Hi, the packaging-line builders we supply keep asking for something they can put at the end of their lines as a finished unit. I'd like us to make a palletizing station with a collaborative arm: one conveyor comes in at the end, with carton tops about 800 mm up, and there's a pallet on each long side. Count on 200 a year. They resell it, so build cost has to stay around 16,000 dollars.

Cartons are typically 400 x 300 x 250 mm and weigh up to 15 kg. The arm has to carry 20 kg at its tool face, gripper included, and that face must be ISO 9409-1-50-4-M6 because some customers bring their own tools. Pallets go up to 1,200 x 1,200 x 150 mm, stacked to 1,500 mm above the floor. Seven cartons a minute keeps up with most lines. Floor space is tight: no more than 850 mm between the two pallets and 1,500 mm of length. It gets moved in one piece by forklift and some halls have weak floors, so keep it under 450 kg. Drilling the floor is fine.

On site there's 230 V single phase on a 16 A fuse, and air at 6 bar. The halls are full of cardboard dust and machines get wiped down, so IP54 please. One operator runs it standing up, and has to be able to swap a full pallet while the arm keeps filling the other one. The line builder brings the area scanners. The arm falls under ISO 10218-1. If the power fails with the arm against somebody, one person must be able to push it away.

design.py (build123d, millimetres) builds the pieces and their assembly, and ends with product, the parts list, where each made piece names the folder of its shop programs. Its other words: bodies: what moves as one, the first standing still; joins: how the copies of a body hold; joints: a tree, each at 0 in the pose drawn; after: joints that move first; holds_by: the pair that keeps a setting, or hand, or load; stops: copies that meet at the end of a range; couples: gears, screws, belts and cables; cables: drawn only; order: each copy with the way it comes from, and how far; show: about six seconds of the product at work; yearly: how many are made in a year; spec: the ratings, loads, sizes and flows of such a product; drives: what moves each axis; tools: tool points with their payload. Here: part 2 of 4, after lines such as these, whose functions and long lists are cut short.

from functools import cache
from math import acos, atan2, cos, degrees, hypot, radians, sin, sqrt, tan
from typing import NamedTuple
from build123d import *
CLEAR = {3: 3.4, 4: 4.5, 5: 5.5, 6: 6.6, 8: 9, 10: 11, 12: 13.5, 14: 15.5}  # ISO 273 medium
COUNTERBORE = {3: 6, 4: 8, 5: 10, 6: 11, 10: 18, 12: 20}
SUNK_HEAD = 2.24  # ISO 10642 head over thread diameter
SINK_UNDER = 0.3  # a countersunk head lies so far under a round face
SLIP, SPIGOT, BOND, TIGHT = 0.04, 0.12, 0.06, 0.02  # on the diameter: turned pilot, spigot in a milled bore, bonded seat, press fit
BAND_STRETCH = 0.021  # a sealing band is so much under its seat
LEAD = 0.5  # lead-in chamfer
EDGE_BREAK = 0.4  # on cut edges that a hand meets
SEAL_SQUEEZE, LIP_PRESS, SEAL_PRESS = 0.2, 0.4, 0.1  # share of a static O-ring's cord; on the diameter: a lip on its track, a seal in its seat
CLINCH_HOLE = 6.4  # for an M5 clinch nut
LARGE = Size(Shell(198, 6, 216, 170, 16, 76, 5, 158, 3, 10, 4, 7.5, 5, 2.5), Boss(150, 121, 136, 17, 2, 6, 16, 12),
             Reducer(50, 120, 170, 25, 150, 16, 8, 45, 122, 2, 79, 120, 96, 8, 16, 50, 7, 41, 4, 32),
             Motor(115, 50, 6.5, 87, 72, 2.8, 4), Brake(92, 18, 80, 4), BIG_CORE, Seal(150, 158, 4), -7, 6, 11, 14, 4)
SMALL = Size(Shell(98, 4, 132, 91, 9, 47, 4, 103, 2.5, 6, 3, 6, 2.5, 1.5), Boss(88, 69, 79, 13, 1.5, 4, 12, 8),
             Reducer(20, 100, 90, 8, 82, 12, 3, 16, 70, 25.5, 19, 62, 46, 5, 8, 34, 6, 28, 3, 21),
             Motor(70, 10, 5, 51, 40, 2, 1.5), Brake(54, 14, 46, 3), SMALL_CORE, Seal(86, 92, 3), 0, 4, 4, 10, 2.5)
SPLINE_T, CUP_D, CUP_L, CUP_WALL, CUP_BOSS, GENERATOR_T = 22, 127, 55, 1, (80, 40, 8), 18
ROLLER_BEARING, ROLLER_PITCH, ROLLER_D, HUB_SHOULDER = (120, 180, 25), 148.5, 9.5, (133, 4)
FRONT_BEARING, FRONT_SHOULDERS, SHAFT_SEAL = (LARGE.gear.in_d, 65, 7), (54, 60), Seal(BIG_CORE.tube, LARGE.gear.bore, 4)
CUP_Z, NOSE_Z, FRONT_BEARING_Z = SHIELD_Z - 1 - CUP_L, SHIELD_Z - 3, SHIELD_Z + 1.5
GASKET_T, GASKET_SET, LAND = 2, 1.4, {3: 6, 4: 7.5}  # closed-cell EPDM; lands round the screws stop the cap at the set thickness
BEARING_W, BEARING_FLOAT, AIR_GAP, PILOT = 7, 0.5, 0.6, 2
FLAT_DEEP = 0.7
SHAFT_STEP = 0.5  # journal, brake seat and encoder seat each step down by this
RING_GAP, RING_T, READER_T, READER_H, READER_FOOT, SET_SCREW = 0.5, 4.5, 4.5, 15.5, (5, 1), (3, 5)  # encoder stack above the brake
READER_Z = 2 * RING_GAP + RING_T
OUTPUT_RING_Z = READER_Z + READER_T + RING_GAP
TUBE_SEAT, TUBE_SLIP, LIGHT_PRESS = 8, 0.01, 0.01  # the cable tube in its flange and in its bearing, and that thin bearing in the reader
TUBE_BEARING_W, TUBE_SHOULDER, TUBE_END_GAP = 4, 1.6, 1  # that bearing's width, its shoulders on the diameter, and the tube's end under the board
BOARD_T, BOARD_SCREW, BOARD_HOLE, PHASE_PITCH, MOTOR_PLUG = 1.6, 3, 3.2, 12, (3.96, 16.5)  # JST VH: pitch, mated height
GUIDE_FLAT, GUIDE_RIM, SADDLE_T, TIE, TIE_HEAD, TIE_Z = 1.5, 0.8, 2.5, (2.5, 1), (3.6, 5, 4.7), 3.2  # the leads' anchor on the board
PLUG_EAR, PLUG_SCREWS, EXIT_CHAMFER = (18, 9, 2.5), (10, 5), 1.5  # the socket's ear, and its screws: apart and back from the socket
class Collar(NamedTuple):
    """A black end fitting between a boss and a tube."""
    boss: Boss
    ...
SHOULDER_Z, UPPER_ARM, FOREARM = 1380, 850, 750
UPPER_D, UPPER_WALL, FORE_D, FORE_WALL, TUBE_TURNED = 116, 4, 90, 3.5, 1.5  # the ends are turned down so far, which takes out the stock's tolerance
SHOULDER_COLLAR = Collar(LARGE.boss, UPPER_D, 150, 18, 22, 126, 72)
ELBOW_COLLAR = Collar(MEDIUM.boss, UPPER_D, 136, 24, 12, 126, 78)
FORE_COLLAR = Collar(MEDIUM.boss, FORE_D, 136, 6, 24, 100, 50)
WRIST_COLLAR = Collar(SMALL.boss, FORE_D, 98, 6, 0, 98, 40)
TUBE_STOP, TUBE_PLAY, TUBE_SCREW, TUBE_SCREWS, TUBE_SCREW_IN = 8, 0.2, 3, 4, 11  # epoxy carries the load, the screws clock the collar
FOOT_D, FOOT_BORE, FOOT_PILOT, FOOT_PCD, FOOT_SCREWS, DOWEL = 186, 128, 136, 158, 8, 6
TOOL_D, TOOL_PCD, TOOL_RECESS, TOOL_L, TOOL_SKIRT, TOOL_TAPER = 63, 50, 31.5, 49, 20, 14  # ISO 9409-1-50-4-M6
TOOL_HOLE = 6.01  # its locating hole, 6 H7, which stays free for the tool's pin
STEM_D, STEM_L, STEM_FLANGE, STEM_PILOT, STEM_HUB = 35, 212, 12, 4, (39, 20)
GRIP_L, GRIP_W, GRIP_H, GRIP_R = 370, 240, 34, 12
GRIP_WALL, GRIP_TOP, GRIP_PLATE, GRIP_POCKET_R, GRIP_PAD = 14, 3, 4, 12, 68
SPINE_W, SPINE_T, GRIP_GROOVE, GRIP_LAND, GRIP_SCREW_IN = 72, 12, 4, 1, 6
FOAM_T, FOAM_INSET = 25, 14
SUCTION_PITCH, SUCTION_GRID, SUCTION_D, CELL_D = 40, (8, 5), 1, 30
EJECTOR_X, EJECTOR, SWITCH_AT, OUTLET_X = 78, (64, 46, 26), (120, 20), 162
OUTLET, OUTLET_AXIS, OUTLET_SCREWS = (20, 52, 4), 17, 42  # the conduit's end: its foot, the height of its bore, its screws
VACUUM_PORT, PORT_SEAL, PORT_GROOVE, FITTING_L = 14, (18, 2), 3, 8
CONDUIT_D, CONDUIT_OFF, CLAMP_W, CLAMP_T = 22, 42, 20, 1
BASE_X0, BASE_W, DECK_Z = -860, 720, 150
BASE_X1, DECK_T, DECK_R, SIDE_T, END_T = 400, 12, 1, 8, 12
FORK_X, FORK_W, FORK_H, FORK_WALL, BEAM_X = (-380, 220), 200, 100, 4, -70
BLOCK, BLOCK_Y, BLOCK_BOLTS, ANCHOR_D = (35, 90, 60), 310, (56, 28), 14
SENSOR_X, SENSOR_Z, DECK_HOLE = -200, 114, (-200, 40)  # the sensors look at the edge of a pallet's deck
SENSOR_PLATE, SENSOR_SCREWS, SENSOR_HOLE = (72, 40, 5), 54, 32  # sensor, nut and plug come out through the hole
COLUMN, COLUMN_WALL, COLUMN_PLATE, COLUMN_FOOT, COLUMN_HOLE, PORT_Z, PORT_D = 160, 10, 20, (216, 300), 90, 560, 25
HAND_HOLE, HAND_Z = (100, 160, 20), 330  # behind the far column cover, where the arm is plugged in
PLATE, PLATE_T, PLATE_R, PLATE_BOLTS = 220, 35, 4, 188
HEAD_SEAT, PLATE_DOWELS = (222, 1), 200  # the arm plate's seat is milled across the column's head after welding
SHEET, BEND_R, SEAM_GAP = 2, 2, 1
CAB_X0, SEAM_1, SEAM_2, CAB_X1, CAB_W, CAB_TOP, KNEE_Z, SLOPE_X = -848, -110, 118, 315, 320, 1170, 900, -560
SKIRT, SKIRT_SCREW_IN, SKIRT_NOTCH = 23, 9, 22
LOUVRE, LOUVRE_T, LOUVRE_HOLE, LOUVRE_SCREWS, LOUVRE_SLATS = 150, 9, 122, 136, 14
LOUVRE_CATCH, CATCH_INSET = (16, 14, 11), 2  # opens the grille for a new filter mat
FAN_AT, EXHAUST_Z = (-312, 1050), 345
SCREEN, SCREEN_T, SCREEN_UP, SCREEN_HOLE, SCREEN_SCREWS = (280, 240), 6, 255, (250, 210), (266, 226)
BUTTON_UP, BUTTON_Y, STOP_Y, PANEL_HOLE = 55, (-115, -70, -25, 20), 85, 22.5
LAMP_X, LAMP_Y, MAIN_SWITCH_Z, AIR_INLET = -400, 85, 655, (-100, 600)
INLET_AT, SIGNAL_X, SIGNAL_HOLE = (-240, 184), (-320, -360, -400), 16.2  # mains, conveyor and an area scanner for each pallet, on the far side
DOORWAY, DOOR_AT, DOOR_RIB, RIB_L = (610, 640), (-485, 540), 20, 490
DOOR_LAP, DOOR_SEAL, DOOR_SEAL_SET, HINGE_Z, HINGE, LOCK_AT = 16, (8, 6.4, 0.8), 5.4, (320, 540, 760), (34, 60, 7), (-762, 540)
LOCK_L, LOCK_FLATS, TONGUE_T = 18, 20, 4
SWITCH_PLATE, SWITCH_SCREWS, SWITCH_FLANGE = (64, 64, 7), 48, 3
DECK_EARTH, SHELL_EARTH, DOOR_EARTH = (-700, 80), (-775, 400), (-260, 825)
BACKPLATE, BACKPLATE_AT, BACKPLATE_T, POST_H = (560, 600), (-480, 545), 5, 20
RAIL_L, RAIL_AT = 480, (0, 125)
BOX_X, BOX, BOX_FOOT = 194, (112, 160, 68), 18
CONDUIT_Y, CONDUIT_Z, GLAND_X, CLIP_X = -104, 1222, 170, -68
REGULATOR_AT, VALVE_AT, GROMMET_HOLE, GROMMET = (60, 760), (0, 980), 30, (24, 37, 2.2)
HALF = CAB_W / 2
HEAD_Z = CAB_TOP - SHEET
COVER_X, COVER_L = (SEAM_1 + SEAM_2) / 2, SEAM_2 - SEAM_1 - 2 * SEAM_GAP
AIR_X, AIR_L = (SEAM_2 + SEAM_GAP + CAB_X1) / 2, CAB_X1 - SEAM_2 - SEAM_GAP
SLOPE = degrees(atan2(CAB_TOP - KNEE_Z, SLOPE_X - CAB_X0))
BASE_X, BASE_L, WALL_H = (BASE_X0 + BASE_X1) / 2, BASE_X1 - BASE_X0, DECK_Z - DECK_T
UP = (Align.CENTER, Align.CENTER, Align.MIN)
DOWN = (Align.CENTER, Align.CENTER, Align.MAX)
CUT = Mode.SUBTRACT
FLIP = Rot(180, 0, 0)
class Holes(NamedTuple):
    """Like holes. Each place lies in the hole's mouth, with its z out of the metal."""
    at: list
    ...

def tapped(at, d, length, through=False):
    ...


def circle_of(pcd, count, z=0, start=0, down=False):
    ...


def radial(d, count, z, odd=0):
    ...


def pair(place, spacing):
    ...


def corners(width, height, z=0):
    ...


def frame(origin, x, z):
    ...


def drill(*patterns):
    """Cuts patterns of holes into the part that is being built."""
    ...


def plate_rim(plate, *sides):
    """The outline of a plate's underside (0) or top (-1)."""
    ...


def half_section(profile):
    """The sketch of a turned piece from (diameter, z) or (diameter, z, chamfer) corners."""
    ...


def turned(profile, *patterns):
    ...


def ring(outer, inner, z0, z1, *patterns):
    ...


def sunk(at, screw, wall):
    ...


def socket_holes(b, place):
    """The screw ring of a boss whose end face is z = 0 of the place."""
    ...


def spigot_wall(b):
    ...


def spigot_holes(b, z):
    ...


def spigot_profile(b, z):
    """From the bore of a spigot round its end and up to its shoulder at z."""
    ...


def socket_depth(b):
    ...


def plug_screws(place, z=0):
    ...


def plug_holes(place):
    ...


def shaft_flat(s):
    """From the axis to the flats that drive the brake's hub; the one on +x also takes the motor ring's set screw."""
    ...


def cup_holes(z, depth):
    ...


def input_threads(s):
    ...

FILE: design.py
def make_flexspline():
    (boss, bore, t), inside, floor = CUP_BOSS, CUP_D - 2 * CUP_WALL, CUP_Z + CUP_BOSS[2] / 2 + 0.5
    return turned([(bore, CUP_Z), (boss, CUP_Z, LEAD), (boss, floor), (CUP_D, floor, 2), (CUP_D, CUP_Z + CUP_L), (inside, CUP_Z + CUP_L), (inside, floor + CUP_WALL, 1.5),
                   (boss, floor + CUP_WALL), (boss, CUP_Z + t), (bore, CUP_Z + t)], cup_holes(CUP_Z + t, t))


def make_wave_generator(s=LARGE):
    """Its solid hub is ordered bored and tapped for the hollow shaft; cam and thin bearing are drawn as one round disc"""
    d, top, hub, pilot = CUP_D - 2 * CUP_WALL - 0.4, CUP_Z + CUP_L, FRONT_SHOULDERS[0], s.gear.in_d + SLIP
    return turned([(s.gear.bore, top - GENERATOR_T, LEAD), (d, top - GENERATOR_T, 1), (d, top), (hub, top), (hub, FRONT_BEARING_Z), (pilot, FRONT_BEARING_Z, 0.3), (pilot, NOSE_Z),
                   (s.gear.bore, NOSE_Z)], input_threads(s))


def roller_track(gap):
    """The line between the rings of the crossed roller bearing; its rollers are drawn as a ridge of the inner one"""
    d, middle, half = ROLLER_PITCH + gap, ROLLER_BEARING[2] / 2, ROLLER_D / sqrt(2)
    return [(d, 0), (d, middle - half), (d + 2 * half, middle), (d, middle + half), (d, 2 * middle)]


def make_roller_inner_ring():
    bore, _, width = ROLLER_BEARING
    return turned([(bore, 0, 1), *roller_track(-0.2), (bore, width, 1)])


def make_roller_outer_ring():
    _, d, width = ROLLER_BEARING
    return turned([(d, 0, 1), *roller_track(0.2), (d, width, 1)])


def stator(s):
    m = s.motor
    coil, z0, z1 = m.d - 2 * m.rim - 1, s.stack_z, s.stack_end
    return turned([(m.gap_d + 1, z0 - m.overhang, 1), (coil, z0 - m.overhang, 1), (coil, z0), (m.d, z0), (m.d, z1), (coil, z1), (coil, z1 + m.overhang, 1),
                   (m.gap_d + 1, z1 + m.overhang, 1), (m.gap_d + 1, z1), (m.gap_d, z1), (m.gap_d, z0), (m.gap_d + 1, z0)])


def rotor(s):
    return ring(s.motor.gap_d - 2 * AIR_GAP, s.motor.bore, s.stack_z, s.stack_end)


def lip_seal(seal):
    bore, d, width = seal
    return turned([(d + SEAL_PRESS, 0), (d + SEAL_PRESS, width, 0.3), (d - 1.6, width), (d - 1.6, 0.8), (bore + 3.2, 0.8), (bore + 0.6, width - 0.4), (bore - LIP_PRESS, width - 0.8), (bore + 2, 0)])


def raceway(bore, d, width, gap):
    """The line between a bearing's rings; its row of balls is drawn as a rib of the inner one"""
    land, groove, edge = bore + (d - bore) / 3 + 2 * gap, bore + 2 * (d - bore) / 3 + 2 * gap, width / 3 - gap / 2
    return [(land, 0), (land, edge), (groove, edge), (groove, width - edge), (land, width - edge), (land, width)]


def bearing_inner(bore, d, width):
    return turned([(bore, 0), *raceway(bore, d, width, -0.1), (bore, width)])


def bearing_outer(bore, d, width):
    return turned([(d, 0, 0.3), *raceway(bore, d, width, 0), (d, width, 0.3)])


def rotor_bearing(k):
    return k.journal, k.bearing_d, BEARING_W


def tube_bearing(k):
    return k.tube, k.tube_bearing_d, TUBE_BEARING_W


def brake_screw_l(s):
    return max(n for n in (12, 16, 20, 25) if n <= s.brake.t - s.brake.screw + s.core.rear_wall)


def brake_bolt_holes(s):
    b = s.brake
    return Holes(circle_of(b.pcd, 4, s.brake_end), CLEAR[b.screw], b.t, counter=(COUNTERBORE[b.screw], b.t - brake_screw_l(s) + s.core.rear_wall))


def brake_threads(s):
    return Holes(circle_of(s.core.board_pcd, 4, s.brake_end - READER_FOOT[1] - 0.2, 45), BOARD_SCREW, 8)


def brake_body(s):
    """It centres on the rotor bearing, which stands out of the motor case, and has four seats that centre the reader."""
    b, k, z = s.brake, s.core, s.hub_z
    hub, room, pilot, floor = k.journal + 6.6, k.board_pcd - 5.4, k.bearing_d + SLIP / 2, s.bearing_z + BEARING_W + BEARING_FLOAT
    return turned([(pilot, s.brake_z, 0.3), (b.d, s.brake_z), (b.d, s.brake_end, LEAD), (hub, s.brake_end), (hub, z + 4.2), (room, z + 4.2), (room, z + 0.8), (hub, z + 0.8), (hub, floor), (pilot, floor)],
                  brake_bolt_holes(s), Holes(circle_of(k.board_pcd, 4, s.brake_end, 45), READER_FOOT[0] + SLIP / 2, READER_FOOT[1] + 0.2), brake_threads(s))


def brake_disc(s):
    """Its hub slides onto the shaft's flats, between a shoulder and the motor ring."""
    bore, hub, disc, z, top = s.core.journal - SHAFT_STEP, s.core.journal + 6, s.core.board_pcd - 6, s.hub_z, s.brake_end + RING_GAP - 0.1
    with BuildPart() as piece:
        add(turned([(bore, z), (hub, z), (hub, z + 1), (disc, z + 1), (disc, z + 4), (hub, z + 4), (hub, top), (bore, top)]))
        with Locations((0, 0, z)), PolarLocations(shaft_flat(s) + SLIP / 2, s.core.flats):
            Box(FLAT_DEEP, bore / 2, top - z, align=(Align.MIN, Align.CENTER, Align.MIN))
    return piece.part


def encoder_reader(k):
    """Reads the motor ring below it and the output ring above it. Its carrier holds the cable tube's bearing on a shoulder, and its posts the drive board."""
    seat = Holes([Pos(0, 0, READER_Z + READER_T)], k.tube_bearing_d - LIGHT_PRESS, TUBE_BEARING_W)
    with BuildPart() as piece:
        add(ring(k.board_pcd + 7, k.tube_bearing_d - TUBE_SHOULDER, READER_Z, READER_Z + READER_T, seat))
        with PolarLocations(k.board_pcd / 2, 4, 45):
            Cylinder(3, READER_H, align=UP)
            Cylinder(READER_FOOT[0] / 2, READER_FOOT[1], align=DOWN)
            Cylinder(CLEAR[BOARD_SCREW] / 2, 2 * READER_H, mode=CUT)
    return piece.part


def ring_thread(d, bore, z):
    """For the set screw, on +x."""
    return Holes([Pos(d / 2, 0, z + RING_T / 2) * Rot(0, 90, 0)], SET_SCREW[0], (d - bore) / 2 + 0.5)


def motor_ring_sizes(k):
    return k.ring_d, k.journal - 2 * SHAFT_STEP, RING_GAP


def output_ring_sizes(k):
    return k.ring_d - 6, k.tube + SLIP / 2, OUTPUT_RING_Z


def motor_ring(k):
    d, bore, z = motor_ring_sizes(k)
    return ring(d, bore, z, z + RING_T, ring_thread(d, bore, z))


def output_ring(k):
    """Its nose rests on the bearing's inner ring, which sets its gap to the reader."""
    d, bore, z = output_ring_sizes(k)
    return turned([(bore, z - RING_GAP), (k.tube + TUBE_SHOULDER, z - RING_GAP), (k.tube + TUBE_SHOULDER, z), (d, z), (d, z + RING_T), (bore, z + RING_T)], ring_thread(d, bore, z))


def cable_tie(k):
    """Round the leads and the guide's saddle, with its tail cut off."""
    r = (k.bundle + SADDLE_T) / 2
    with BuildPart() as piece:
        with Locations((SADDLE_T / 2, 0, TIE_Z)):
            Cylinder(r + TIE[1], TIE[0])
            with Locations((-r - TIE_HEAD[0] / 2, 0)):
                Box(*TIE_HEAD)
            Cylinder(r, TIE[0], mode=CUT)
    return piece.part


def grip_mouth(k):
    """Where the leads enter the plug, along +x."""
    p = k.plug
    return Vector(-p.length / 2 - p.grip_l, p.width / 2, p.proud - p.grip_d / 2)


def joint_plug(k):
    """Socket and plug are drawn mated, as one block; the plug unlatches toward +z"""
    p = k.plug
    with BuildPart() as piece:
        with Locations((0, p.width / 2, -p.sunk)):
            Box(p.length, p.width, p.sunk + p.proud, align=UP)
        fillet(piece.edges().filter_by(Axis.Z), 1)
        with Locations(Pos(grip_mouth(k)) * Rot(0, 90, 0)):
            Cylinder(p.grip_d / 2 - 0.2, p.grip_l, align=UP)
        Box(*PLUG_EAR, align=(Align.CENTER, Align.MAX, Align.MIN))
        drill(Holes(plug_screws(Pos(), PLUG_EAR[2]), CLEAR[3], PLUG_EAR[2]))
    return piece.part


def band_bore(b):
    return round((b.d - 2 * b.band_t) * (1 - BAND_STRETCH), 1)


def band(b):
    """Its bore is drawn at its free size."""
    return ring(b.d, band_bore(b), -b.band + 0.2, -0.2)


# ---------------------------------------------------------------- tubes and collars
def collar_profile(c):
    """z = 0 is the shoulder that meets the boss."""
    inside = min(c.boss.bore - 2 * spigot_wall(c.boss), c.tube - 10)
    taper = [(c.flange_d, c.flange_l), (c.d, c.flange_l + c.taper_l)] if c.taper_l else []
    spigot = spigot_profile(c.boss, 0)
    neck = [(spigot[0][0], 1), (inside, 1)] if inside < spigot[0][0] else []
    return [*spigot, (c.flange_d, 0, max(LEAD, (c.flange_d - c.boss.d) / 2 - 1)), *taper, (c.d, c.length, 2), (c.seat + TUBE_PLAY, c.length, LEAD),
            (c.seat + TUBE_PLAY, TUBE_STOP), (inside, TUBE_STOP), *neck[::-1]]


def collar_holes(c):
    return [spigot_holes(c.boss, 0), sunk(radial(c.d, TUBE_SCREWS, c.length - TUBE_SCREW_IN), TUBE_SCREW, (c.d - c.seat) / 2)]


def collar(c):
    return turned(collar_profile(c), *collar_holes(c))


class Tube(NamedTuple):
    span: float  # from axis to axis
    wall: float
    first: Collar
    last: Collar

    d = property(lambda t: t.first.tube)
    length = property(lambda t: t.span - t.first.boss.reach - t.last.boss.reach - 2 * TUBE_STOP)


UPPER_TUBE = Tube(UPPER_ARM, UPPER_WALL, SHOULDER_COLLAR, ELBOW_COLLAR)
FORE_TUBE = Tube(FOREARM, FORE_WALL, FORE_COLLAR, WRIST_COLLAR)


def tube_holes(t):
    near, far = (c.length - TUBE_SCREW_IN - TUBE_STOP for c in (t.first, t.last))
    return [tapped(radial(t.first.seat, TUBE_SCREWS, near) + radial(t.last.seat, TUBE_SCREWS, t.length - far), TUBE_SCREW, t.wall, through=True)]


def tube_profile(t):
    near, far = (c.length - TUBE_STOP + LEAD for c in (t.first, t.last))
    seat, bore = t.first.seat, t.d - 2 * t.wall
    return [(bore, 0), (seat, 0, LEAD), (seat, near), (t.d, near), (t.d, t.length - far), (seat, t.length - far), (seat, t.length, LEAD), (bore, t.length)]


def arm_tube(t):
    return turned(tube_profile(t), *tube_holes(t))


# ---------------------------------------------------------------- tool flange and gripper
def tool_flange_profile(b=SMALL.boss):
    """z = 0 is the rim that meets the output flange; the tool face is at -TOOL_L."""
    step, room = b.d - 2 * b.band_t, socket_depth(b)
    return [(0, -TOOL_L + 6), (TOOL_RECESS, -TOOL_L + 6), (TOOL_RECESS, -TOOL_L, LEAD), (TOOL_D, -TOOL_L, LEAD), (TOOL_D, -TOOL_SKIRT - TOOL_TAPER), (b.d, -TOOL_SKIRT),
            (b.d, -b.band), (step, -b.band), (step, 0), (b.bore, 0, LEAD), (b.bore, -room), (40, -room), (40, -TOOL_L + 20), (0, -TOOL_L + 20)]


def tool_flange_holes():
    return [socket_holes(SMALL.boss, Pos()), tapped(circle_of(TOOL_PCD, 4, -TOOL_L, 45, down=True), 6, 14),
            Holes(circle_of(TOOL_PCD, 1, -TOOL_L, down=True), TOOL_HOLE, 8, reamed=True, through=False)]


def stem_profile():
    pilot, top, low = TOOL_RECESS - SLIP, -STEM_FLANGE, -STEM_L + STEM_FLANGE
    return [(0, -STEM_L - STEM_PILOT), (pilot, -STEM_L - STEM_PILOT, 2 * LEAD), (pilot, -STEM_L), (TOOL_D, -STEM_L, LEAD), (TOOL_D, low, EDGE_BREAK), (STEM_D, low),
            (STEM_D, top - STEM_HUB[1]), (STEM_HUB[0], top - STEM_HUB[1]), (STEM_HUB[0], top), (TOOL_D, top, EDGE_BREAK), (TOOL_D, 0, LEAD), (pilot, 0), (pilot, STEM_PILOT, 2 * LEAD), (0, STEM_PILOT)]


def stem_holes():
    return [Holes(circle_of(TOOL_PCD, 4, 0, 45), CLEAR[6], STEM_FLANGE), Holes(circle_of(TOOL_PCD, 1, 0), DOWEL - TIGHT, STEM_FLANGE, reamed=True),
            Holes(circle_of(TOOL_PCD, 4, -STEM_L, 45, down=True), CLEAR[6], STEM_FLANGE), Holes(circle_of(TOOL_PCD, 1, -STEM_L, down=True), DOWEL + SLIP, STEM_FLANGE, reamed=True)]


def grip_screws(z):
    x, y = GRIP_L / 2 - GRIP_SCREW_IN, GRIP_W / 2 - GRIP_SCREW_IN
    rim = [(i * GRIP_L / 5, j * y) for i in (-2, 0, 2) for j in (-1, 1)] + [(i * x, j * GRIP_W / 4) for i in (-1, 1) for j in (-1, 1)]
    return [Pos(*p, z) * FLIP for p in rim]


def ejector_screws(z):
    return [Pos(EJECTOR_X + i * (EJECTOR[0] / 2 - 7), 0, z) for i in (-1, 1)]


def outlet_screws(z):
    return pair(Pos(0, 0, z) * Rot(0, 0, 90), OUTLET_SCREWS)


def chamber_holes():
    return [tapped(circle_of(TOOL_PCD, 4, 0, 45), 6, 11), tapped(grip_screws(-GRIP_H), 4, 9),
            tapped(ejector_screws(0) + [Pos(OUTLET_X, 0, 0) * p for p in outlet_screws(0)], 4, 7), Holes([Pos(EJECTOR_X, 0, 0)], VACUUM_PORT, SPINE_T),
            tapped([Pos(*SWITCH_AT, 0)], 8, SPINE_T, through=True), Holes(circle_of(TOOL_PCD, 1), DOWEL - TIGHT, 10, reamed=True, through=False)]


CHAMBER = (GRIP_L - 2 * GRIP_WALL, GRIP_W - 2 * GRIP_WALL, GRIP_POCKET_R)
BAY, BAY_Y = (CHAMBER[0], (CHAMBER[1] - SPINE_W) / 2, GRIP_POCKET_R), (CHAMBER[1] + SPINE_W) / 4
PORT_GROOVE_DEEP = PORT_SEAL[1] * (1 - SEAL_SQUEEZE)


def gasket_line(out=0):
    """Length, width and corner of a line so far outside the middle of the gasket's groove."""
    grow = GRIP_LAND + GRIP_GROOVE / 2 + out
    return CHAMBER[0] + 2 * grow, CHAMBER[1] + 2 * grow, GRIP_POCKET_R + grow


def gasket_band(width):
    with BuildSketch() as sketch:
        RectangleRounded(*gasket_line(width / 2))
        RectangleRounded(*gasket_line(-width / 2), mode=CUT)
    return sketch.sketch


def make_gripper_chamber():
    """z = 0 is its top. It is hollow from below, round a pad that takes the stem and a spine that takes the fittings.
    The gasket lies in a groove of the rim, whose inner wall holds it against the vacuum."""
    with BuildPart() as piece:
        with BuildSketch():
            RectangleRounded(GRIP_L, GRIP_W, GRIP_R)
        extrude(amount=-GRIP_H)
        chamfer(plate_rim(piece, -1), EDGE_BREAK)
        with BuildSketch(Plane.XY.offset(-GRIP_H)):
            RectangleRounded(*CHAMBER)
            Circle(GRIP_PAD / 2, mode=CUT)
        extrude(amount=GRIP_H - SPINE_T, mode=CUT)
        with BuildSketch(Plane.XY.offset(-GRIP_H)):
            add(gasket_band(GRIP_GROOVE))
        extrude(amount=GASKET_SET, mode=CUT)
        with BuildSketch(Plane.XY.offset(-GRIP_H)):
            with Locations((0, -BAY_Y), (0, BAY_Y)):
                RectangleRounded(*BAY)
        extrude(amount=GRIP_H - GRIP_TOP, mode=CUT)
        Cylinder(TOOL_RECESS / 2, STEM_PILOT + 1, align=DOWN, mode=CUT)
        with Locations((EJECTOR_X, 0)):
            add(ring(PORT_SEAL[0] + 2 * PORT_GROOVE, PORT_SEAL[0], -PORT_GROOVE_DEEP, 0), mode=CUT)
        drill(*chamber_holes())
    return piece.part


def suction_points():
    return [p for p in GridLocations(SUCTION_PITCH, SUCTION_PITCH, *SUCTION_GRID).local_locations if p.position.length > GRIP_PAD / 2 + 3]


def suction_plate_holes():
    return [Holes(grip_screws(0), CLEAR[4], GRIP_PLATE, sink=SUNK_HEAD * 4 + 2 * SINK_UNDER), Holes([p * FLIP for p in suction_points()], SUCTION_D, GRIP_PLATE)]


def make_suction_plate():
    """Each small hole throttles the leak of a cell that the carton leaves open."""
    with BuildPart() as piece:
        with BuildSketch():
            RectangleRounded(GRIP_L, GRIP_W, GRIP_R)
        extrude(amount=GRIP_PLATE)
        chamfer(plate_rim(piece, 0), EDGE_BREAK)
        drill(*suction_plate_holes())
    return piece.part


def make_gripper_gasket():
    with BuildPart() as piece:
        extrude(gasket_band(GRIP_GROOVE - 0.2), GASKET_T)
    return piece.part


def make_foam_pad():
    with BuildPart() as piece:
        with BuildSketch():
            RectangleRounded(GRIP_L - 2 * FOAM_INSET, GRIP_W - 2 * FOAM_INSET, GRIP_R)
            with Locations(*suction_points()):
                Circle(CELL_D / 2, mode=CUT)
        extrude(amount=FOAM_T)
    return piece.part


def make_ejector():
    with BuildPart() as piece:
        Box(*EJECTOR, align=UP)
        fillet(piece.edges().filter_by(Axis.Z), 4)
        Cylinder(VACUUM_PORT / 2, 12, align=UP, mode=CUT)
        drill(Holes([Pos(-EJECTOR_X, 0, 0) * p for p in ejector_screws(EJECTOR[2])], CLEAR[4], EJECTOR[2], counter=(COUNTERBORE[4], EJECTOR[2] - 20)))
    return piece.part


def make_vacuum_switch():
    return turned([(0, -FITTING_L), (8, -FITTING_L), (8, 0), (16, 0), (16, 18, 2), (0, 18)])


def make_conduit_end():
    """Holds the conduit level and in line with the ejector's ports, so that the air tubes run on straight."""
    with BuildPart() as piece:
        Box(*OUTLET, align=UP)
        with Locations(Pos(0, 0, OUTLET_AXIS) * Rot(0, 90, 0)):
            Cylinder(CONDUIT_D / 2 + 4, OUTLET[0])
            Cylinder(CONDUIT_D / 2 + 0.5, OUTLET[0], mode=CUT)
        drill(Holes(outlet_screws(OUTLET[2]), CLEAR[4], OUTLET[2]))
    return piece.part


def band_clamp(d):
    """A stainless band with a screw lock, and a tapped boss on +x."""
    with BuildPart() as piece:
        Cylinder(d / 2 + CLAMP_T, CLAMP_W)
        with Locations(Rot(0, 90, 0)):
            Cylinder(8, d / 2 + 14, align=UP)
        with Locations(Rot(0, 0, 50) * Pos(d / 2 + 5, 0, 0) * Rot(90, 0, 0)):
            Cylinder(5.5, 30)
        Cylinder(d / 2, CLAMP_W, mode=CUT)
        drill(clamp_thread(d))
    return piece.part


def clamp_thread(d):
    return Holes([Pos(d / 2 + 14, 0, 0) * Rot(0, 90, 0)], 8, 11)


def holder(height):
    """A ring for the conduit, its axis along x, on a post with an M8 stud."""
    with BuildPart() as piece:
        Cylinder(7, height, align=UP)
        Cylinder(4, 9, align=DOWN)
        with Locations(Pos(0, 0, height) * Rot(0, 90, 0)):
            Cylinder(CONDUIT_D / 2 + 5, 16)
            Cylinder(CONDUIT_D / 2 + 1, 16, mode=CUT)
    return piece.part


# ---------------------------------------------------------------- base and column
def skirt_xs(x0, x1, count):
    return [x0 + (x1 - x0) * (k + 0.5) / count for k in range(count)]


SKIRT_Y = HALF + SKIRT - SKIRT_SCREW_IN
CABINET_SCREWS, COVER_SCREWS, AIR_SCREWS = skirt_xs(CAB_X0, SEAM_1, 3), skirt_xs(SEAM_1, SEAM_2, 2), skirt_xs(AIR_X - AIR_L / 2, CAB_X1, 2)


def column_bolts(z):
    return [Pos(x, y, z) for x in (-84, -28, 28, 84) for y in (-122, 122)]

def deck_holes():
    skirts = [Pos(x, y, DECK_T) for x in CABINET_SCREWS + COVER_SCREWS + AIR_SCREWS for y in (-SKIRT_Y, SKIRT_Y)]
    return [tapped(column_bolts(DECK_T), 10, DECK_T, through=True), tapped(skirts, 6, DECK_T, through=True), tapped([Pos(*DECK_EARTH, DECK_T)], 5, DECK_T, through=True)]


def make_deck():
    with BuildPart() as piece:
        with BuildSketch():
            with Locations((BASE_X, 0)):
                RectangleRounded(BASE_L, BASE_W, DECK_R)
            with Locations(DECK_HOLE):
                Circle(PORT_D / 2, mode=CUT)
        extrude(amount=DECK_T)
        chamfer(plate_rim(piece, -1), EDGE_BREAK)
        drill(*deck_holes())
    return piece.part


def base_side_holes():
    return [tapped(pair(Pos(SENSOR_X, SENSOR_Z, SIDE_T), SENSOR_SCREWS), 5, SIDE_T, through=True)]


def make_base_side():
    """Either face may lie outside. The long edges meet deck and floor, and the sensor's hole is covered."""
    with BuildPart() as piece:
        with BuildSketch():
            with Locations((BASE_X, WALL_H / 2)):
                Rectangle(BASE_L, WALL_H)
            with Locations(*[(x, WALL_H - FORK_H / 2 - 2) for x in FORK_X]):  # fork pockets
                RectangleRounded(FORK_W - 2 * FORK_WALL - 4, FORK_H - 2 * FORK_WALL - 8, 8, mode=CUT)
        extrude(amount=SIDE_T)
        chamfer(piece.edges().filter_by(Plane.XY).filter_by_position(Axis.Y, 1, WALL_H - 1), EDGE_BREAK)
        with Locations((SENSOR_X, SENSOR_Z)):
            Cylinder(SENSOR_HOLE / 2, SIDE_T, align=UP, mode=CUT)
        drill(*base_side_holes())
    return piece.part


def sensor_plate_holes():
    t = SENSOR_PLATE[2]
    return [sunk(pair(Pos(0, 0, t), SENSOR_SCREWS), 5, t), tapped([Pos(0, 0, t)], 18, t, through=True)]


def make_sensor_plate():
    with BuildPart() as piece:
        with BuildSketch():
            RectangleRounded(*SENSOR_PLATE[:2], 6)
        extrude(amount=SENSOR_PLATE[2])
        drill(*sensor_plate_holes())
    return piece.part


def base_end_holes():
    return [tapped([Pos(side * BLOCK_Y, BLOCK[2] / 2, END_T) * p for side in (-1, 1) for p in corners(*BLOCK_BOLTS)], 10, END_T, through=True)]


def make_base_end():
    with BuildPart() as piece:
        with Locations((0, WALL_H / 2)):
            Box(BASE_W - 2 * SIDE_T, WALL_H, END_T, align=UP)
        drill(*base_end_holes())
    return piece.part


def box_tube(width, height, wall, length):
    with BuildPart() as piece:
        with BuildSketch():
            RectangleRounded(width, height, 2 * wall)
            RectangleRounded(width - 2 * wall, height - 2 * wall, wall, mode=CUT)
        extrude(amount=length)
    return piece.part


CROSS_L = BASE_W - 2 * SIDE_T
COLUMN_L = HEAD_Z - DECK_Z - 2 * COLUMN_PLATE


def make_fork_tube():
    return box_tube(FORK_W, FORK_H, FORK_WALL, CROSS_L)


def make_cross_beam():
    return box_tube(FORK_H, FORK_H, FORK_WALL, CROSS_L)


def block_holes():
    """Four bolts into the base, and an upright hole for a floor anchor."""
    return [Holes(corners(*BLOCK_BOLTS, BLOCK[0]), CLEAR[10], BLOCK[0]), Holes([Pos(0, BLOCK[2] / 2, BLOCK[0] / 2) * Rot(-90, 0, 0)], ANCHOR_D, BLOCK[2])]


def make_anchor_block():
    with BuildPart() as piece:
        Box(BLOCK[1], BLOCK[2], BLOCK[0], align=UP)
        drill(*block_holes())
    return piece.part


HAND_PLACE = frame((0, COLUMN / 2, HAND_Z - DECK_Z - COLUMN_PLATE), (0, 0, -1), (0, 1, 0))
BASE_PLUG = HAND_PLACE * Pos(0, 0.5 - HAND_HOLE[0] / 2, 0)


def column_holes():
    return [Holes([Pos(-COLUMN / 2, 0, PORT_Z - DECK_Z - COLUMN_PLATE) * Rot(0, -90, 0)], PORT_D, COLUMN_WALL), plug_holes(BASE_PLUG)]


def make_cable_bush():
    return turned([(PORT_D - 4, -DECK_T, 0.5), (PORT_D - 0.2, -DECK_T, 0.5), (PORT_D - 0.2, 0), (PORT_D + 5, 0), (PORT_D + 5, 2), (PORT_D - 4, 2, 1)])


def make_deck_bush():
    """Closes the deck's hole round the leads of both pallet sensors; its holes are drawn just clear of the leads that they grip."""
    return turned([(0, -DECK_T), (PORT_D - 0.2, -DECK_T, 0.5), (PORT_D - 0.2, 0), (PORT_D + 5, 0), (PORT_D + 5, 2, 1), (0, 2)],
                  Holes([Pos(0, side * 5, 2) for side in (-1, 1)], 4.2, DECK_T + 2))


def make_column():
    with BuildPart() as piece:
        add(box_tube(COLUMN, COLUMN, COLUMN_WALL, COLUMN_L))
        with BuildSketch(Plane(HAND_PLACE)):
            RectangleRounded(HAND_HOLE[1], HAND_HOLE[0], HAND_HOLE[2])
        extrude(amount=-COLUMN_WALL, mode=CUT)
        drill(*column_holes())
    return piece.part


def column_foot_holes():
    return [Holes(column_bolts(COLUMN_PLATE), CLEAR[10], COLUMN_PLATE)]


def make_column_foot():
    with BuildPart() as piece:
        with BuildSketch():
            RectangleRounded(*COLUMN_FOOT, 10)
        extrude(amount=COLUMN_PLATE)
        drill(*column_foot_holes())
    return piece.part


COVER_TOP_Y = (HALF + PLATE / 2) / 2


def plate_dowels(z):
    return circle_of(PLATE_DOWELS, 2, z, 90)


def column_head_holes():
    covers, seat = [Pos(x, y, COLUMN_PLATE) for x in COVER_SCREWS for y in (-COVER_TOP_Y, COVER_TOP_Y)], COLUMN_PLATE - HEAD_SEAT[1]
    return [tapped(covers, 6, COLUMN_PLATE, through=True), tapped(corners(PLATE_BOLTS, PLATE_BOLTS, seat), 12, seat, through=True),
            Holes(plate_dowels(seat), DOWEL - TIGHT, 10, reamed=True, through=False)]


def column_head_blank():
    with BuildPart() as piece:
        with BuildSketch():
            with Locations((COVER_X, 0)):
                RectangleRounded(COVER_L - 2, CAB_W - 10, 4)
            Circle(COLUMN_HOLE / 2, mode=CUT)
        extrude(amount=COLUMN_PLATE)
    return piece.part


def make_column_head():
    with BuildPart() as piece:
        add(column_head_blank())
        with Locations((COVER_X, 0, COLUMN_PLATE)):
            Box(COVER_L, *HEAD_SEAT, align=DOWN, mode=CUT)
        drill(*column_head_holes())
    return piece.part


def arm_plate_holes():
    return [Holes(corners(PLATE_BOLTS, PLATE_BOLTS, PLATE_T), CLEAR[12], PLATE_T, counter=(COUNTERBORE[12], 13)),
            Holes(circle_of(FOOT_PCD, FOOT_SCREWS, 0, 22.5, down=True), CLEAR[10], PLATE_T, counter=(COUNTERBORE[10], 12)),
            Holes(circle_of(FOOT_PCD, 1, PLATE_T), DOWEL - TIGHT, 10, reamed=True, through=False), tapped([Pos(CLIP_X, CONDUIT_Y + 2, PLATE_T)], 8, 12),
            Holes([p * FLIP for p in plate_dowels(0)], DOWEL + SLIP, 10, reamed=True, through=False)]


def make_arm_plate():
    with BuildPart() as piece:
        with BuildSketch():
            RectangleRounded(PLATE, PLATE, PLATE_R)
            Circle(FOOT_PILOT / 2, mode=CUT)
        extrude(amount=PLATE_T)
        chamfer(plate_rim(piece, -1), EDGE_BREAK)
        drill(*arm_plate_holes())
    return piece.part


# ---------------------------------------------------------------- sheet metal; a fold is the line of one face, and the sheet lies to its left
def folded_section(line, plane=Plane.XY):
    points = [Vector(p) for p in line]
    ways = [(b - a).normalized() for a, b in zip(points, points[1:])]
    lefts = [Vector(-w.Y, w.X) * SHEET for w in ways]
    other = [points[0] + lefts[0], *(p + (a + b) / (1 + a.dot(b) / SHEET ** 2) for p, a, b in zip(points[1:-1], lefts, lefts[1:])), points[-1] + lefts[-1]]
    with BuildSketch(plane) as sketch:
        Polygon(*[(p.X, p.Y) for p in points + other[::-1]], align=None)
        for k in range(1, len(points) - 1):
            inner, outer = (other[k], points[k]) if ways[k - 1].cross(ways[k]).Z > 0 else (points[k], other[k])
            for corner, radius in ((inner, BEND_R), (outer, BEND_R + SHEET)):
                fillet(sketch.vertices().sort_by_distance(corner)[0], radius)
    return sketch.sketch


def outer_face(side):
    return max(side.faces().sort_by(SortBy.AREA)[-2:], key=lambda face: abs(face.center().Y))


def outer_rim(side):
    """The cut edges round a bent side's outer face and the bends and flanges that run on from it."""
    smooth = lambda a, b: any(a.normal_at(e @ 0.5).dot(b.normal_at(e @ 0.5)) > 0.99 for e in a.edges() if e in b.edges())
    skin = [outer_face(side)]
    for face in skin:
        skin += [other for other in side.faces() if other not in skin and smooth(face, other)]
    edges = [e for face in skin for e in face.edges()]
    return [e for e in edges if edges.count(e) == 1]


def punch(place, width, height=None):
    """A round or rectangular hole through the sheet at each place."""
    with Locations(*place):
        if height:
            Box(width, height, 3 * SHEET, mode=CUT)
        else:
            Cylinder(width / 2, 3 * SHEET, mode=CUT)


def punch_louvre(place):
    punch([place], LOUVRE_HOLE, LOUVRE_HOLE)
    punch([place * p for p in corners(LOUVRE_SCREWS, LOUVRE_SCREWS)], CLEAR[3])


# outer faces of the cabinet: x runs to the right and y up, as seen from outside
def near_face(x, z):
    return frame((x, -HALF, z), (1, 0, 0), (0, -1, 0))


def far_face(x, z, out=0):
    return frame((x, HALF + out, z), (-1, 0, 0), (0, 1, 0))


def operator_end(y, z):
    return frame((CAB_X0, y, z), (0, -1, 0), (-1, 0, 0))


def conveyor_end(y, z):
    return frame((CAB_X1, y, z), (0, 1, 0), (1, 0, 0))


def slope_face(y, up):
    return operator_end(y, KNEE_Z) * Rot(SLOPE - 90, 0, 0) * Pos(0, up, 0)


NEAR_FOLD = [(-HALF - SKIRT, DECK_Z), (-HALF + SHEET, DECK_Z), (-HALF + SHEET, CAB_TOP)]  # y, z
FAR_FOLD = [(-y, z) for y, z in NEAR_FOLD[::-1]]
COVER_FOLD = [*NEAR_FOLD[:2], (-HALF + SHEET, HEAD_Z), (-PLATE / 2 - 1, HEAD_Z)]
CONSOLE_FOLD = [(SEAM_1 - SEAM_GAP, CAB_TOP), (SLOPE_X, CAB_TOP), (CAB_X0, KNEE_Z), (CAB_X0, DECK_Z)]  # x, z
AIR_FOLD = [(CAB_X1, DECK_Z), (CAB_X1, CAB_TOP), (SEAM_2 + SEAM_GAP, CAB_TOP)]
BOX_FOLD = [(-BOX[0] / 2 - BOX_FOOT, 0), (-BOX[0] / 2 + SHEET, 0), (-BOX[0] / 2 + SHEET, BOX[2] - SHEET), (BOX[0] / 2 - SHEET, BOX[2] - SHEET), (BOX[0] / 2 - SHEET, 0), (BOX[0] / 2 + BOX_FOOT, 0)]
HINGE_X = DOOR_AT[0] + DOORWAY[0] / 2 + DOOR_LAP + 8
DOOR_OUT = DOOR_SEAL_SET + SHEET


def hinge_screws(side):
    """side 1: the leaf on the cabinet; -1: the leaf on the door."""
    return [far_face(HINGE_X + side * (HINGE[0] - 8), z + k * 18, DOOR_OUT * (side < 0)) for z in HINGE_Z for k in (-1, 1)]


def cabinet_side(fold, side):
    with BuildPart() as piece:
        extrude(folded_section(fold, Plane.YZ.offset(CAB_X0)), SEAM_1 - SEAM_GAP - CAB_X0, dir=(1, 0, 0))
        with BuildSketch(Plane.XZ) as outline:
            Polygon(*CONSOLE_FOLD, (SEAM_1 - SEAM_GAP, DECK_Z), align=None)
            fillet([v for v in outline.vertices() if v.X < SEAM_1 - 2 * SEAM_GAP and v.Y > DECK_Z + 1], BEND_R + SHEET)
            with Locations((CAB_X0, DECK_Z)):
                Rectangle(2 * SKIRT_NOTCH, 2 * (BEND_R + SHEET + 1), mode=CUT)
        extrude(amount=CAB_W, both=True, mode=Mode.INTERSECT)
        chamfer(outer_rim(piece), EDGE_BREAK)
        punch([Pos(x, side * SKIRT_Y, DECK_Z) for x in CABINET_SCREWS], CLEAR[6])
    return piece.part


def make_near_side():
    with BuildPart() as piece:
        add(cabinet_side(NEAR_FOLD, -1))
        punch_louvre(near_face(*FAN_AT))
    return piece.part


def doorway(grow):
    with BuildSketch() as sketch:
        with Locations(DOOR_AT):
            RectangleRounded(DOORWAY[0] + 2 * grow, DOORWAY[1] + 2 * grow, 8 + grow)
    return sketch.sketch


def signal_places():
    return [far_face(x, INLET_AT[1]) for x in SIGNAL_X]


def make_far_side():
    with BuildPart() as piece:
        add(cabinet_side(FAR_FOLD, 1))
        extrude(Plane.XZ * doorway(0), CAB_W, both=True, mode=CUT)
        chamfer(outer_face(piece).inner_wires()[0].edges(), EDGE_BREAK)
        punch(hinge_screws(1), CLINCH_HOLE)
        punch([far_face(*INLET_AT)], PANEL_HOLE)
        punch(signal_places(), SIGNAL_HOLE)
    return piece.part


def console_holes():
    return [*[slope_face(y, BUTTON_UP) for y in (*BUTTON_Y, STOP_Y)], *[Pos(LAMP_X, side * LAMP_Y, CAB_TOP) for side in (-1, 1)], operator_end(0, MAIN_SWITCH_Z)]


def make_console():
    with BuildPart() as piece:
        extrude(folded_section(CONSOLE_FOLD, Plane.XZ), HALF - SHEET, both=True)
        punch([slope_face(0, SCREEN_UP)], *SCREEN_HOLE)
        punch([slope_face(0, SCREEN_UP) * p for p in corners(*SCREEN_SCREWS)], CLEAR[4])
        punch(console_holes(), PANEL_HOLE)
        punch([console_holes()[-1] * p for p in corners(SWITCH_SCREWS, SWITCH_SCREWS)], CLEAR[4])
        punch_louvre(operator_end(0, EXHAUST_Z))
    return piece.part


BULKHEAD_PORTS = (0, 120)


def make_bulkhead():
    with BuildPart() as piece:
        with BuildSketch():
            with Locations((0, (DECK_Z + HEAD_Z) / 2)):
                Rectangle(CAB_W - 2 * SHEET, HEAD_Z - DECK_Z)
            with Locations(*[(y, PORT_Z) for y in BULKHEAD_PORTS]):
                Circle(GROMMET_HOLE / 2, mode=CUT)
        extrude(amount=SHEET)
    return piece.part


def make_grommet():
    """z = 0 is the sheet's outer face."""
    bore, rim, lip = GROMMET
    with BuildPart() as piece:
        with Locations((0, 0, lip / 2), (0, 0, -SHEET - lip / 2)):
            Cylinder(rim / 2, lip)
        fillet(piece.edges(), 0.4 * lip)
        Cylinder(GROMMET_HOLE / 2, SHEET, align=DOWN)
        with Locations((0, 0, lip)):
            Cylinder(bore / 2, SHEET + 2 * lip, align=DOWN, mode=CUT)
        fillet([e for e in piece.edges().filter_by(GeomType.CIRCLE) if e.radius < bore / 2 + 0.01], 0.2 * lip)
    return piece.part


def make_hose_bush():
    """Closes the air hood's hole round both air tubes and the vacuum switch's lead; its holes are drawn just clear of them. z = 0 is the sheet's outer face."""
    body, low = GROMMET_HOLE - 0.2, -2 * SHEET
    return turned([(0, low), (body, low, 0.5), (body, 0), (GROMMET[1], 0), (GROMMET[1], 2, 1), (0, 2)],
                  *[Holes([Pos(x, y, 2)], d + 0.2, 2 - low) for x, y, d in ((5, 0, 8), (-4, 5, 6), (-4, -4, 4))])


def make_column_cover():
    with BuildPart() as piece:
        extrude(folded_section(COVER_FOLD, Plane.YZ), COVER_L / 2, both=True)
        chamfer(outer_rim(piece), EDGE_BREAK)
        punch([Pos(x - COVER_X, y, z) for x in COVER_SCREWS for y, z in ((-SKIRT_Y, DECK_Z), (-COVER_TOP_Y, HEAD_Z))], CLEAR[6])
    return piece.part


def make_air_side():
    with BuildPart() as piece:
        extrude(folded_section(NEAR_FOLD, Plane.YZ), AIR_L / 2, both=True)
        chamfer(outer_rim(piece), EDGE_BREAK)
        punch([Pos(x - AIR_X, -SKIRT_Y, DECK_Z) for x in AIR_SCREWS], CLEAR[6])
    return piece.part


def box_screws(z):
    return corners(BOX[0] + BOX_FOOT, BOX[1] - 40, z)


def make_air_hood():
    with BuildPart() as piece:
        extrude(folded_section(AIR_FOLD, Plane.XZ), HALF - SHEET, both=True)
        punch([conveyor_end(*AIR_INLET)], PANEL_HOLE)
        punch(pair(conveyor_end(*REGULATOR_AT), 34) + pair(conveyor_end(*VALVE_AT), 34), CLEAR[5])
        punch([Pos(BOX_X, 0, CAB_TOP)], GROMMET_HOLE)
        punch([Pos(BOX_X, 0, CAB_TOP) * p for p in box_screws(0)], CLEAR[4])
    return piece.part


def make_hose_box():
    with BuildPart() as piece:
        extrude(folded_section(BOX_FOLD, Plane.XZ), BOX[1] / 2 - SHEET, both=True)
        punch(box_screws(0), CLEAR[4])
    return piece.part


GLAND_AT = (GLAND_X - BOX_X, CONDUIT_Z - CAB_TOP - 3)
GLAND_SCREWS = [(GLAND_AT[0] + x, GLAND_AT[1] - 10) for x in (40, 64)]


def make_box_back():
    with BuildPart() as piece:
        with BuildSketch() as sketch:
            Rectangle(BOX[0], BOX[2], align=(Align.CENTER, Align.MIN))
            fillet(sketch.vertices().group_by(Axis.Y)[-1], BEND_R + SHEET)
        extrude(amount=SHEET)
    return piece.part


def make_box_front():
    with BuildPart() as piece:
        add(make_box_back())
        punch([Pos(*GLAND_AT)], CONDUIT_D)
        punch([Pos(*p) for p in GLAND_SCREWS], CLEAR[4])
    return piece.part


def make_conduit_elbow():
    """A flanged 90 degree conduit fitting; z = 0 lies on the box, and the conduit leaves along -x."""
    out = -CONDUIT_Y - BOX[1] / 2
    with BuildPart() as piece:
        with Locations((27, 0)):
            Box(90, 36, 4, align=UP)
        Cylinder(16, out, align=UP)
        with Locations((0, 0, out)):
            Sphere(17)
        with Locations(Pos(0, 0, out) * Rot(0, -90, 0)):
            Cylinder(15, 62, align=UP)
            with Locations((0, 0, 30)):
                Cylinder(17, 14, align=UP)
            Cylinder(CONDUIT_D / 2 + 1, 62, align=UP, mode=CUT)
        Cylinder(CONDUIT_D / 2, out, align=UP, mode=CUT)
        punch([Pos(x - GLAND_AT[0], y - GLAND_AT[1], 2) for x, y in GLAND_SCREWS], CLEAR[4])
    return piece.part


def make_door():
    with BuildPart() as piece:
        extrude(doorway(DOOR_LAP), SHEET)
        chamfer(plate_rim(piece, 0, -1), EDGE_BREAK)
        punch([Pos(p.position.X, p.position.Z) for p in hinge_screws(-1)], CLEAR[5])
        with BuildSketch():  # a double D, in which the latch can't turn
            with Locations(LOCK_AT):
                Circle(PANEL_HOLE / 2)
                Rectangle(LOCK_FLATS + 0.3, 2 * PANEL_HOLE, mode=Mode.INTERSECT)
        extrude(amount=SHEET, mode=CUT)
    return piece.part


def make_door_rib():
    """Four make the frame that keeps the door flat on its seal."""
    return box_tube(DOOR_RIB, DOOR_RIB, SHEET, RIB_L)


def make_door_seal():
    """A hollow D section, which closes with 0.03 N a mm."""
    width, height, wall = DOOR_SEAL
    with BuildPart() as piece:
        for inset, mode in ((0, Mode.ADD), (wall, CUT)):
            with BuildPart(mode=mode) as bead:
                with BuildSketch(Plane.XY.offset(inset)):
                    add(doorway(DOOR_LAP - 1 - inset))
                    add(doorway(DOOR_LAP - 1 - width + inset), mode=CUT)
                extrude(amount=height - 2 * inset)
                fillet(bead.edges().group_by(Axis.Z)[-1], width / 2 - inset - 0.2)
    return piece.part


HINGE_AXIS = DOOR_OUT + HINGE[2]  # out from the cabinet's side


def flap_threads():
    return Holes([Pos(HINGE[0] - 8, k * 18, DOOR_OUT) * FLIP for k in (-1, 1)], 5, HINGE[2] - 0.5)


def leaf_holes():
    return Holes([Pos(8 - HINGE[0], k * 18, HINGE_AXIS) for k in (-1, 1)], CLEAR[5], HINGE_AXIS, counter=(COUNTERBORE[5], HINGE_AXIS - 6))


def make_hinge_leaf():
    """The leaf on the cabinet, with two knuckles and the pin; the flap folds flat on it."""
    width, height, t = HINGE
    with BuildPart() as piece:
        with Locations((-width / 2 - 3.5, 0, 0)):
            Box(width - 7, height, HINGE_AXIS, align=UP)
        with Locations(*[Pos(0, k * (height / 2 - 7), HINGE_AXIS) for k in (-1, 1)]):
            Cylinder(6, 14, rotation=(90, 0, 0))
            with Locations((-4, 0, -3)):
                Box(8, 14, 6)
        with Locations((0, 0, HINGE_AXIS)):
            Cylinder(3, height, rotation=(90, 0, 0))
        drill(leaf_holes())
    return piece.part


def make_hinge_flap():
    width, height, t = HINGE
    with BuildPart() as piece:
        with Locations((width / 2 + 4, 0, DOOR_OUT)):
            Box(width - 8, height, t, align=UP)
        with Locations((0, 0, HINGE_AXIS)):
            with Locations((5, 0, -3)):
                Box(10, height - 28.4, 6)
            Cylinder(6, height - 28.4, rotation=(90, 0, 0))
            Cylinder(3.05, height, rotation=(90, 0, 0), mode=CUT)
        drill(flap_threads())
    return piece.part


# ---------------------------------------------------------------- bought fittings; z = 0 is the panel's outer face
def panel_unit(head, barrel):
    """A head, given from its rim to the axis, on an M22 barrel."""
    return turned([(0, -barrel), (22, -barrel, 1), (22, 0), *head])


def thin_nut(d, across, t):
    with BuildPart() as piece:
        with BuildSketch():
            RegularPolygon(across / 2, 6, major_radius=False)
            Circle(d / 2, mode=CUT)
        extrude(amount=-t)
    return piece.part


def make_panel_nut():
    return thin_nut(22, 27, 5)


def make_socket_nut():
    return thin_nut(16, 19, 3)


def make_sensor_nut():
    return thin_nut(18, 24, 4)


def make_signal_socket():  # IEC 61076-2-101 M12 A
    return turned([(0, -19), (8, -19), (8, -15), (16, -15), (16, 0), (20, 0), (20, 4, 0.5), (12, 4), (12, -5), (0, -5)])


def make_push_button():
    return panel_unit([(28, 0), (28, 5, 1.5), (20, 5), (20, 6, 0.5), (0, 6)], 40)


def make_emergency_stop():  # its clip-on contact blocks are drawn as part of the barrel
    return panel_unit([(29.5, 0), (29.5, 11, 1), (18, 11), (18, 20), (40, 20, 1), (40, 39, 7), (0, 39)], 47)


def make_lamp_base():
    return panel_unit([(48, 0), (48, 22), (0, 22)], 20)


def make_lamp_dome():
    with BuildPart() as piece:
        with Locations((0, 0, 22)):
            Sphere(24, arc_size1=0, align=UP)
    return piece.part


def switch_threads():
    return Holes([p * FLIP for p in corners(SWITCH_SCREWS, SWITCH_SCREWS)], 4, SWITCH_PLATE[2] - 1)


def make_switch_handle():
    with BuildPart() as piece:
        Box(*SWITCH_PLATE, align=UP)
        Cylinder(22, 16, align=UP)
        Box(12, 46, 34, align=UP)
        Cylinder(11, 12, align=DOWN)
        drill(switch_threads())
    return piece.part


def make_switch_block():
    """Four screws go through its flange and the panel into the handle's plate."""
    with BuildPart() as piece:
        add(turned([(0, -62), (52, -62, 3), (52, 0), (22.2, 0), (22.2, -12), (0, -12)]))
        with BuildSketch():
            RectangleRounded(SWITCH_SCREWS + 12, SWITCH_SCREWS + 12, 4)
            Circle(22.2 / 2, mode=CUT)
        extrude(amount=-SWITCH_FLANGE)
        drill(Holes(corners(SWITCH_SCREWS, SWITCH_SCREWS), CLEAR[4], SWITCH_FLANGE))
    return piece.part


def make_mains_inlet():
    return panel_unit([(34, 0), (34, 4), (26, 4), (26, 18), (21, 18), (21, 6), (0, 6)], 22)


AIR_PORT = 26  # out from the wall


def make_air_inlet():
    with BuildPart() as piece:
        add(panel_unit([(30, 0), (30, 8), (22, 8), (22, 44, 2), (0, 44)], 22))
        drill(Holes([Pos(11, 0, AIR_PORT) * Rot(0, 90, 0)], 10, 14))
        with Locations((0, 18, 22)):
            Box(10, 20, 24)
    return piece.part


TONGUE_Z = -LOCK_L - 0.5 - TONGUE_T


def make_lock_housing():
    with BuildPart() as piece:
        revolve(half_section([(12, -LOCK_L), (22, -LOCK_L), (22, 0), (28, 0), (28, 6, 1.5), (16, 6), (16, 0), (12, 0)]), Axis.Z)
        with Locations(*pair(Pos(), LOCK_FLATS + 2)):
            Box(2, LOCK_FLATS, LOCK_L, align=DOWN, mode=CUT)
    return piece.part


def make_lock_spindle():
    """Its square lies in the housing's recess, where only the key reaches it."""
    neck = TONGUE_Z + TONGUE_T
    with BuildPart() as piece:
        revolve(half_section([(5, neck), (11.9, neck), (11.9, 0.1), (15.8, 0.1), (15.8, 1), (0, 1), (0, neck + 9), (5, neck + 9)]), Axis.Z)
        with Locations((0, 0, 1)):
            Box(8, 8, 5, align=UP)
        with Locations((0, 0, neck)):
            Box(8, 8, TONGUE_T, align=DOWN)
            Cylinder(2.5, TONGUE_T, align=DOWN, mode=CUT)
    return piece.part


def make_lock_tongue():
    with BuildPart() as piece:
        with Locations((18, 0, TONGUE_Z)):
            Box(52, 19, TONGUE_T, align=UP)
        with Locations((37, 0, TONGUE_Z)):
            Box(14, 19, -TONGUE_Z - DOOR_OUT - SHEET, align=UP)
        chamfer(piece.edges().group_by(Axis.Z)[-1].filter_by(Axis.X), 9, 3, reference=piece.faces().sort_by(Axis.Z)[-1])  # ramps that draw the door in
        Box(8.1, 8.1, 4 * LOCK_L, mode=CUT)
    return piece.part


def louvre_threads():
    return Holes([p * FLIP for p in corners(LOUVRE_SCREWS, LOUVRE_SCREWS)], 3, 6.8)


def louvre(depth):
    """A filter louvre whose body reaches so deep into the cabinet."""
    pitch = (LOUVRE - 14) / LOUVRE_SLATS
    with BuildPart() as piece:
        Box(LOUVRE, LOUVRE, LOUVRE_T, align=UP)
        fillet(piece.edges().filter_by(Axis.Z), 4)
        with Locations((0, 0, LOUVRE_T)), GridLocations(1, pitch, 1, LOUVRE_SLATS):
            Box(LOUVRE - 10, pitch * 0.6, 2, align=DOWN, mode=CUT)
        with Locations((0, 0, LOUVRE_T - 1)), GridLocations(1, pitch, 1, LOUVRE_SLATS - 2):
            Box(LOUVRE_HOLE - 6, pitch * 0.36, 3 * LOUVRE_T, rotation=(45, 0, 0), mode=CUT)
        Box(LOUVRE_HOLE - 1, LOUVRE_HOLE - 1, depth, align=DOWN)
        Box(LOUVRE_HOLE - 6, LOUVRE_HOLE - 6, depth, align=DOWN, mode=CUT)
        with Locations((LOUVRE / 2 - CATCH_INSET, CATCH_INSET - LOUVRE / 2)):
            Box(*LOUVRE_CATCH, align=(Align.MAX, Align.MIN, Align.MIN))
        fillet(piece.edges().group_by(Axis.Z)[-1], 1)
        drill(louvre_threads())
    return piece.part


def make_filter_fan():
    with BuildPart() as piece:
        add(louvre(50))
        with Locations((0, 0, -50)):
            Cylinder(22, 34, align=UP)
            Box(LOUVRE_HOLE - 2, 6, 3, align=UP)
        with Locations((0, 0, -31)), PolarLocations(37, 5):
            Box(36, 26, 1.5, rotation=(35, 0, 0))
    return piece.part


def screen_threads():
    return Holes([p * FLIP for p in corners(*SCREEN_SCREWS)], 4, SCREEN_T - 1)


def make_touch_screen():
    with BuildPart() as piece:
        Box(*SCREEN, SCREEN_T, align=UP)
        fillet(piece.edges().filter_by(Axis.Z), 5)
        with Locations((0, 0, SCREEN_T)):
            Box(SCREEN[0] - 34, SCREEN[1] - 55, 0.6, align=DOWN, mode=CUT)
        Box(SCREEN_HOLE[0] - 2, SCREEN_HOLE[1] - 2, 42, align=DOWN)
        drill(screen_threads())
    return piece.part


def make_pallet_sensor():
    return turned([(0, -55), (12, -55), (12, -45), (18, -45), (18, 0, 1), (0, 0)])


def air_threads():
    return Holes([p * FLIP for p in pair(Pos(), 34)], 5, 9)


def make_regulator():
    with BuildPart() as piece:
        Box(54, 54, 60, align=UP)
        with Locations(Pos(0, 0, 32) * Rot(90, 0, 0)):
            Cylinder(21, 120, align=UP)
            Cylinder(17, 80, align=DOWN)
        with Locations((0, 0, 60)):
            Cylinder(20, 18, align=UP)
        drill(air_threads())
    return piece.part


def make_valve_block():
    with BuildPart() as piece:
        Box(60, 70, 24, align=UP)
        with Locations((0, 10, 24)), GridLocations(26, 1, 2, 1):
            Box(22, 110, 32, align=UP)
        drill(air_threads())
    return piece.part


# ---------------------------------------------------------------- the backplate and what it carries
CASES = {"Controller": ((300, 200, 110), (-95, -170)), "Arm supply": ((130, 280, 84), (190, -125)), "Brake chopper": ((200, 60, 40), (120, 245)),
         "Buffer battery": ((170, 64, 100), (-130, 3))}  # size, place
MODULES = {"Breaker": ((36, 86, 70), -200), "Control supply": ((40, 124, 112), -140), "Safety relay": ((22, 100, 114), -85), "Brake fuse": ((8, 72, 56), -60),
           "Arm breaker": ((36, 86, 70), 78), "Terminal strip": ((96, 60, 48), 150),
           "Brake timer": ((22, 100, 114), 211)}  # size, x
CONTACTOR, CONTACTOR_X, EARTH_AT = (45, 78, 86), (-25, 30), [(-230 + 30 * k, 245) for k in range(4)]
WASHER_T = 0.6
EAR, EAR_T, RAIL = 14, 2, (35, 27, 7.5, 1)  # EN 60715 top-hat rail 35 x 7.5


def case_screws(name):
    (width, height, _), place = CASES[name]
    return [Pos(*place) * p for p in corners(width - 30, height + EAR)]


def rail_screws():
    return pair(Pos(*RAIL_AT), RAIL_L - 20)


def post_places():
    return corners(BACKPLATE[0] - 30, BACKPLATE[1] - 30)


def backplate_holes():
    places = [p for name in CASES for p in case_screws(name)] + rail_screws() + [Pos(*p) for p in EARTH_AT]
    return [tapped([Pos(0, 0, BACKPLATE_T) * p for p in places], 5, BACKPLATE_T, through=True)]


def make_backplate():
    with BuildPart() as piece:
        with BuildSketch():
            RectangleRounded(*BACKPLATE, 6)
            with Locations(*post_places()):
                Circle(CLEAR[6] / 2, mode=CUT)  # room for the posts, which are welded
        extrude(amount=BACKPLATE_T)
        drill(*backplate_holes())
    return piece.part


def post_thread():
    return Holes([Pos(0, 0, POST_H)], 5, 12)


def make_weld_post():
    return ring(12, 0, 0, POST_H, post_thread())


def cased_unit(name):
    (width, height, depth), place = CASES[name]
    with BuildPart() as piece:
        Box(width, height, depth, align=UP)
        with Locations((0, 0, depth)), GridLocations(12, 1, int(width / 14), 1):
            Box(4, height * 0.6, 2, align=DOWN, mode=CUT)
        Box(width, height + 2 * EAR, EAR_T, align=UP)
        punch([Pos(-place[0], -place[1]) * p for p in case_screws(name)], CLEAR[5])
    return piece.part


def make_rail():
    wide, hat, high, t = RAIL
    with BuildPart() as piece:
        Box(RAIL_L, hat, high, align=UP)
        with Locations((0, 0, high)):
            Box(RAIL_L, wide, t, align=DOWN)
            Box(RAIL_L, hat - 2 * t, high - t, align=DOWN, mode=CUT)
        punch(pair(Pos(), RAIL_L - 20), CLEAR[5])
    return piece.part


def rail_module(width, height, depth):
    """Switchgear with a foot that hooks behind the rail's flanges."""
    wide, hat, high, t = RAIL
    with BuildPart() as piece:
        with Locations((0, 0, 3)):
            Box(width, height, depth * 0.7, align=UP)
            Box(width, height * 0.55, depth - 3, align=UP)
        Box(width, hat + 4, high, align=UP, mode=CUT)
        with Locations((0, 0, high)):
            Box(width, wide, t, align=DOWN, mode=CUT)
    return piece.part


def make_lock_washer():  # DIN 6798 A 5.3
    return ring(10, 5.3, 0, WASHER_T)


def make_earth_lug():
    with BuildPart() as piece:
        Cylinder(5, 1, align=UP)
        with Locations((0, -10, 0)):
            Box(5, 14, 1, align=UP)
        Cylinder(2.65, 1, align=UP, mode=CUT)
    return piece.part
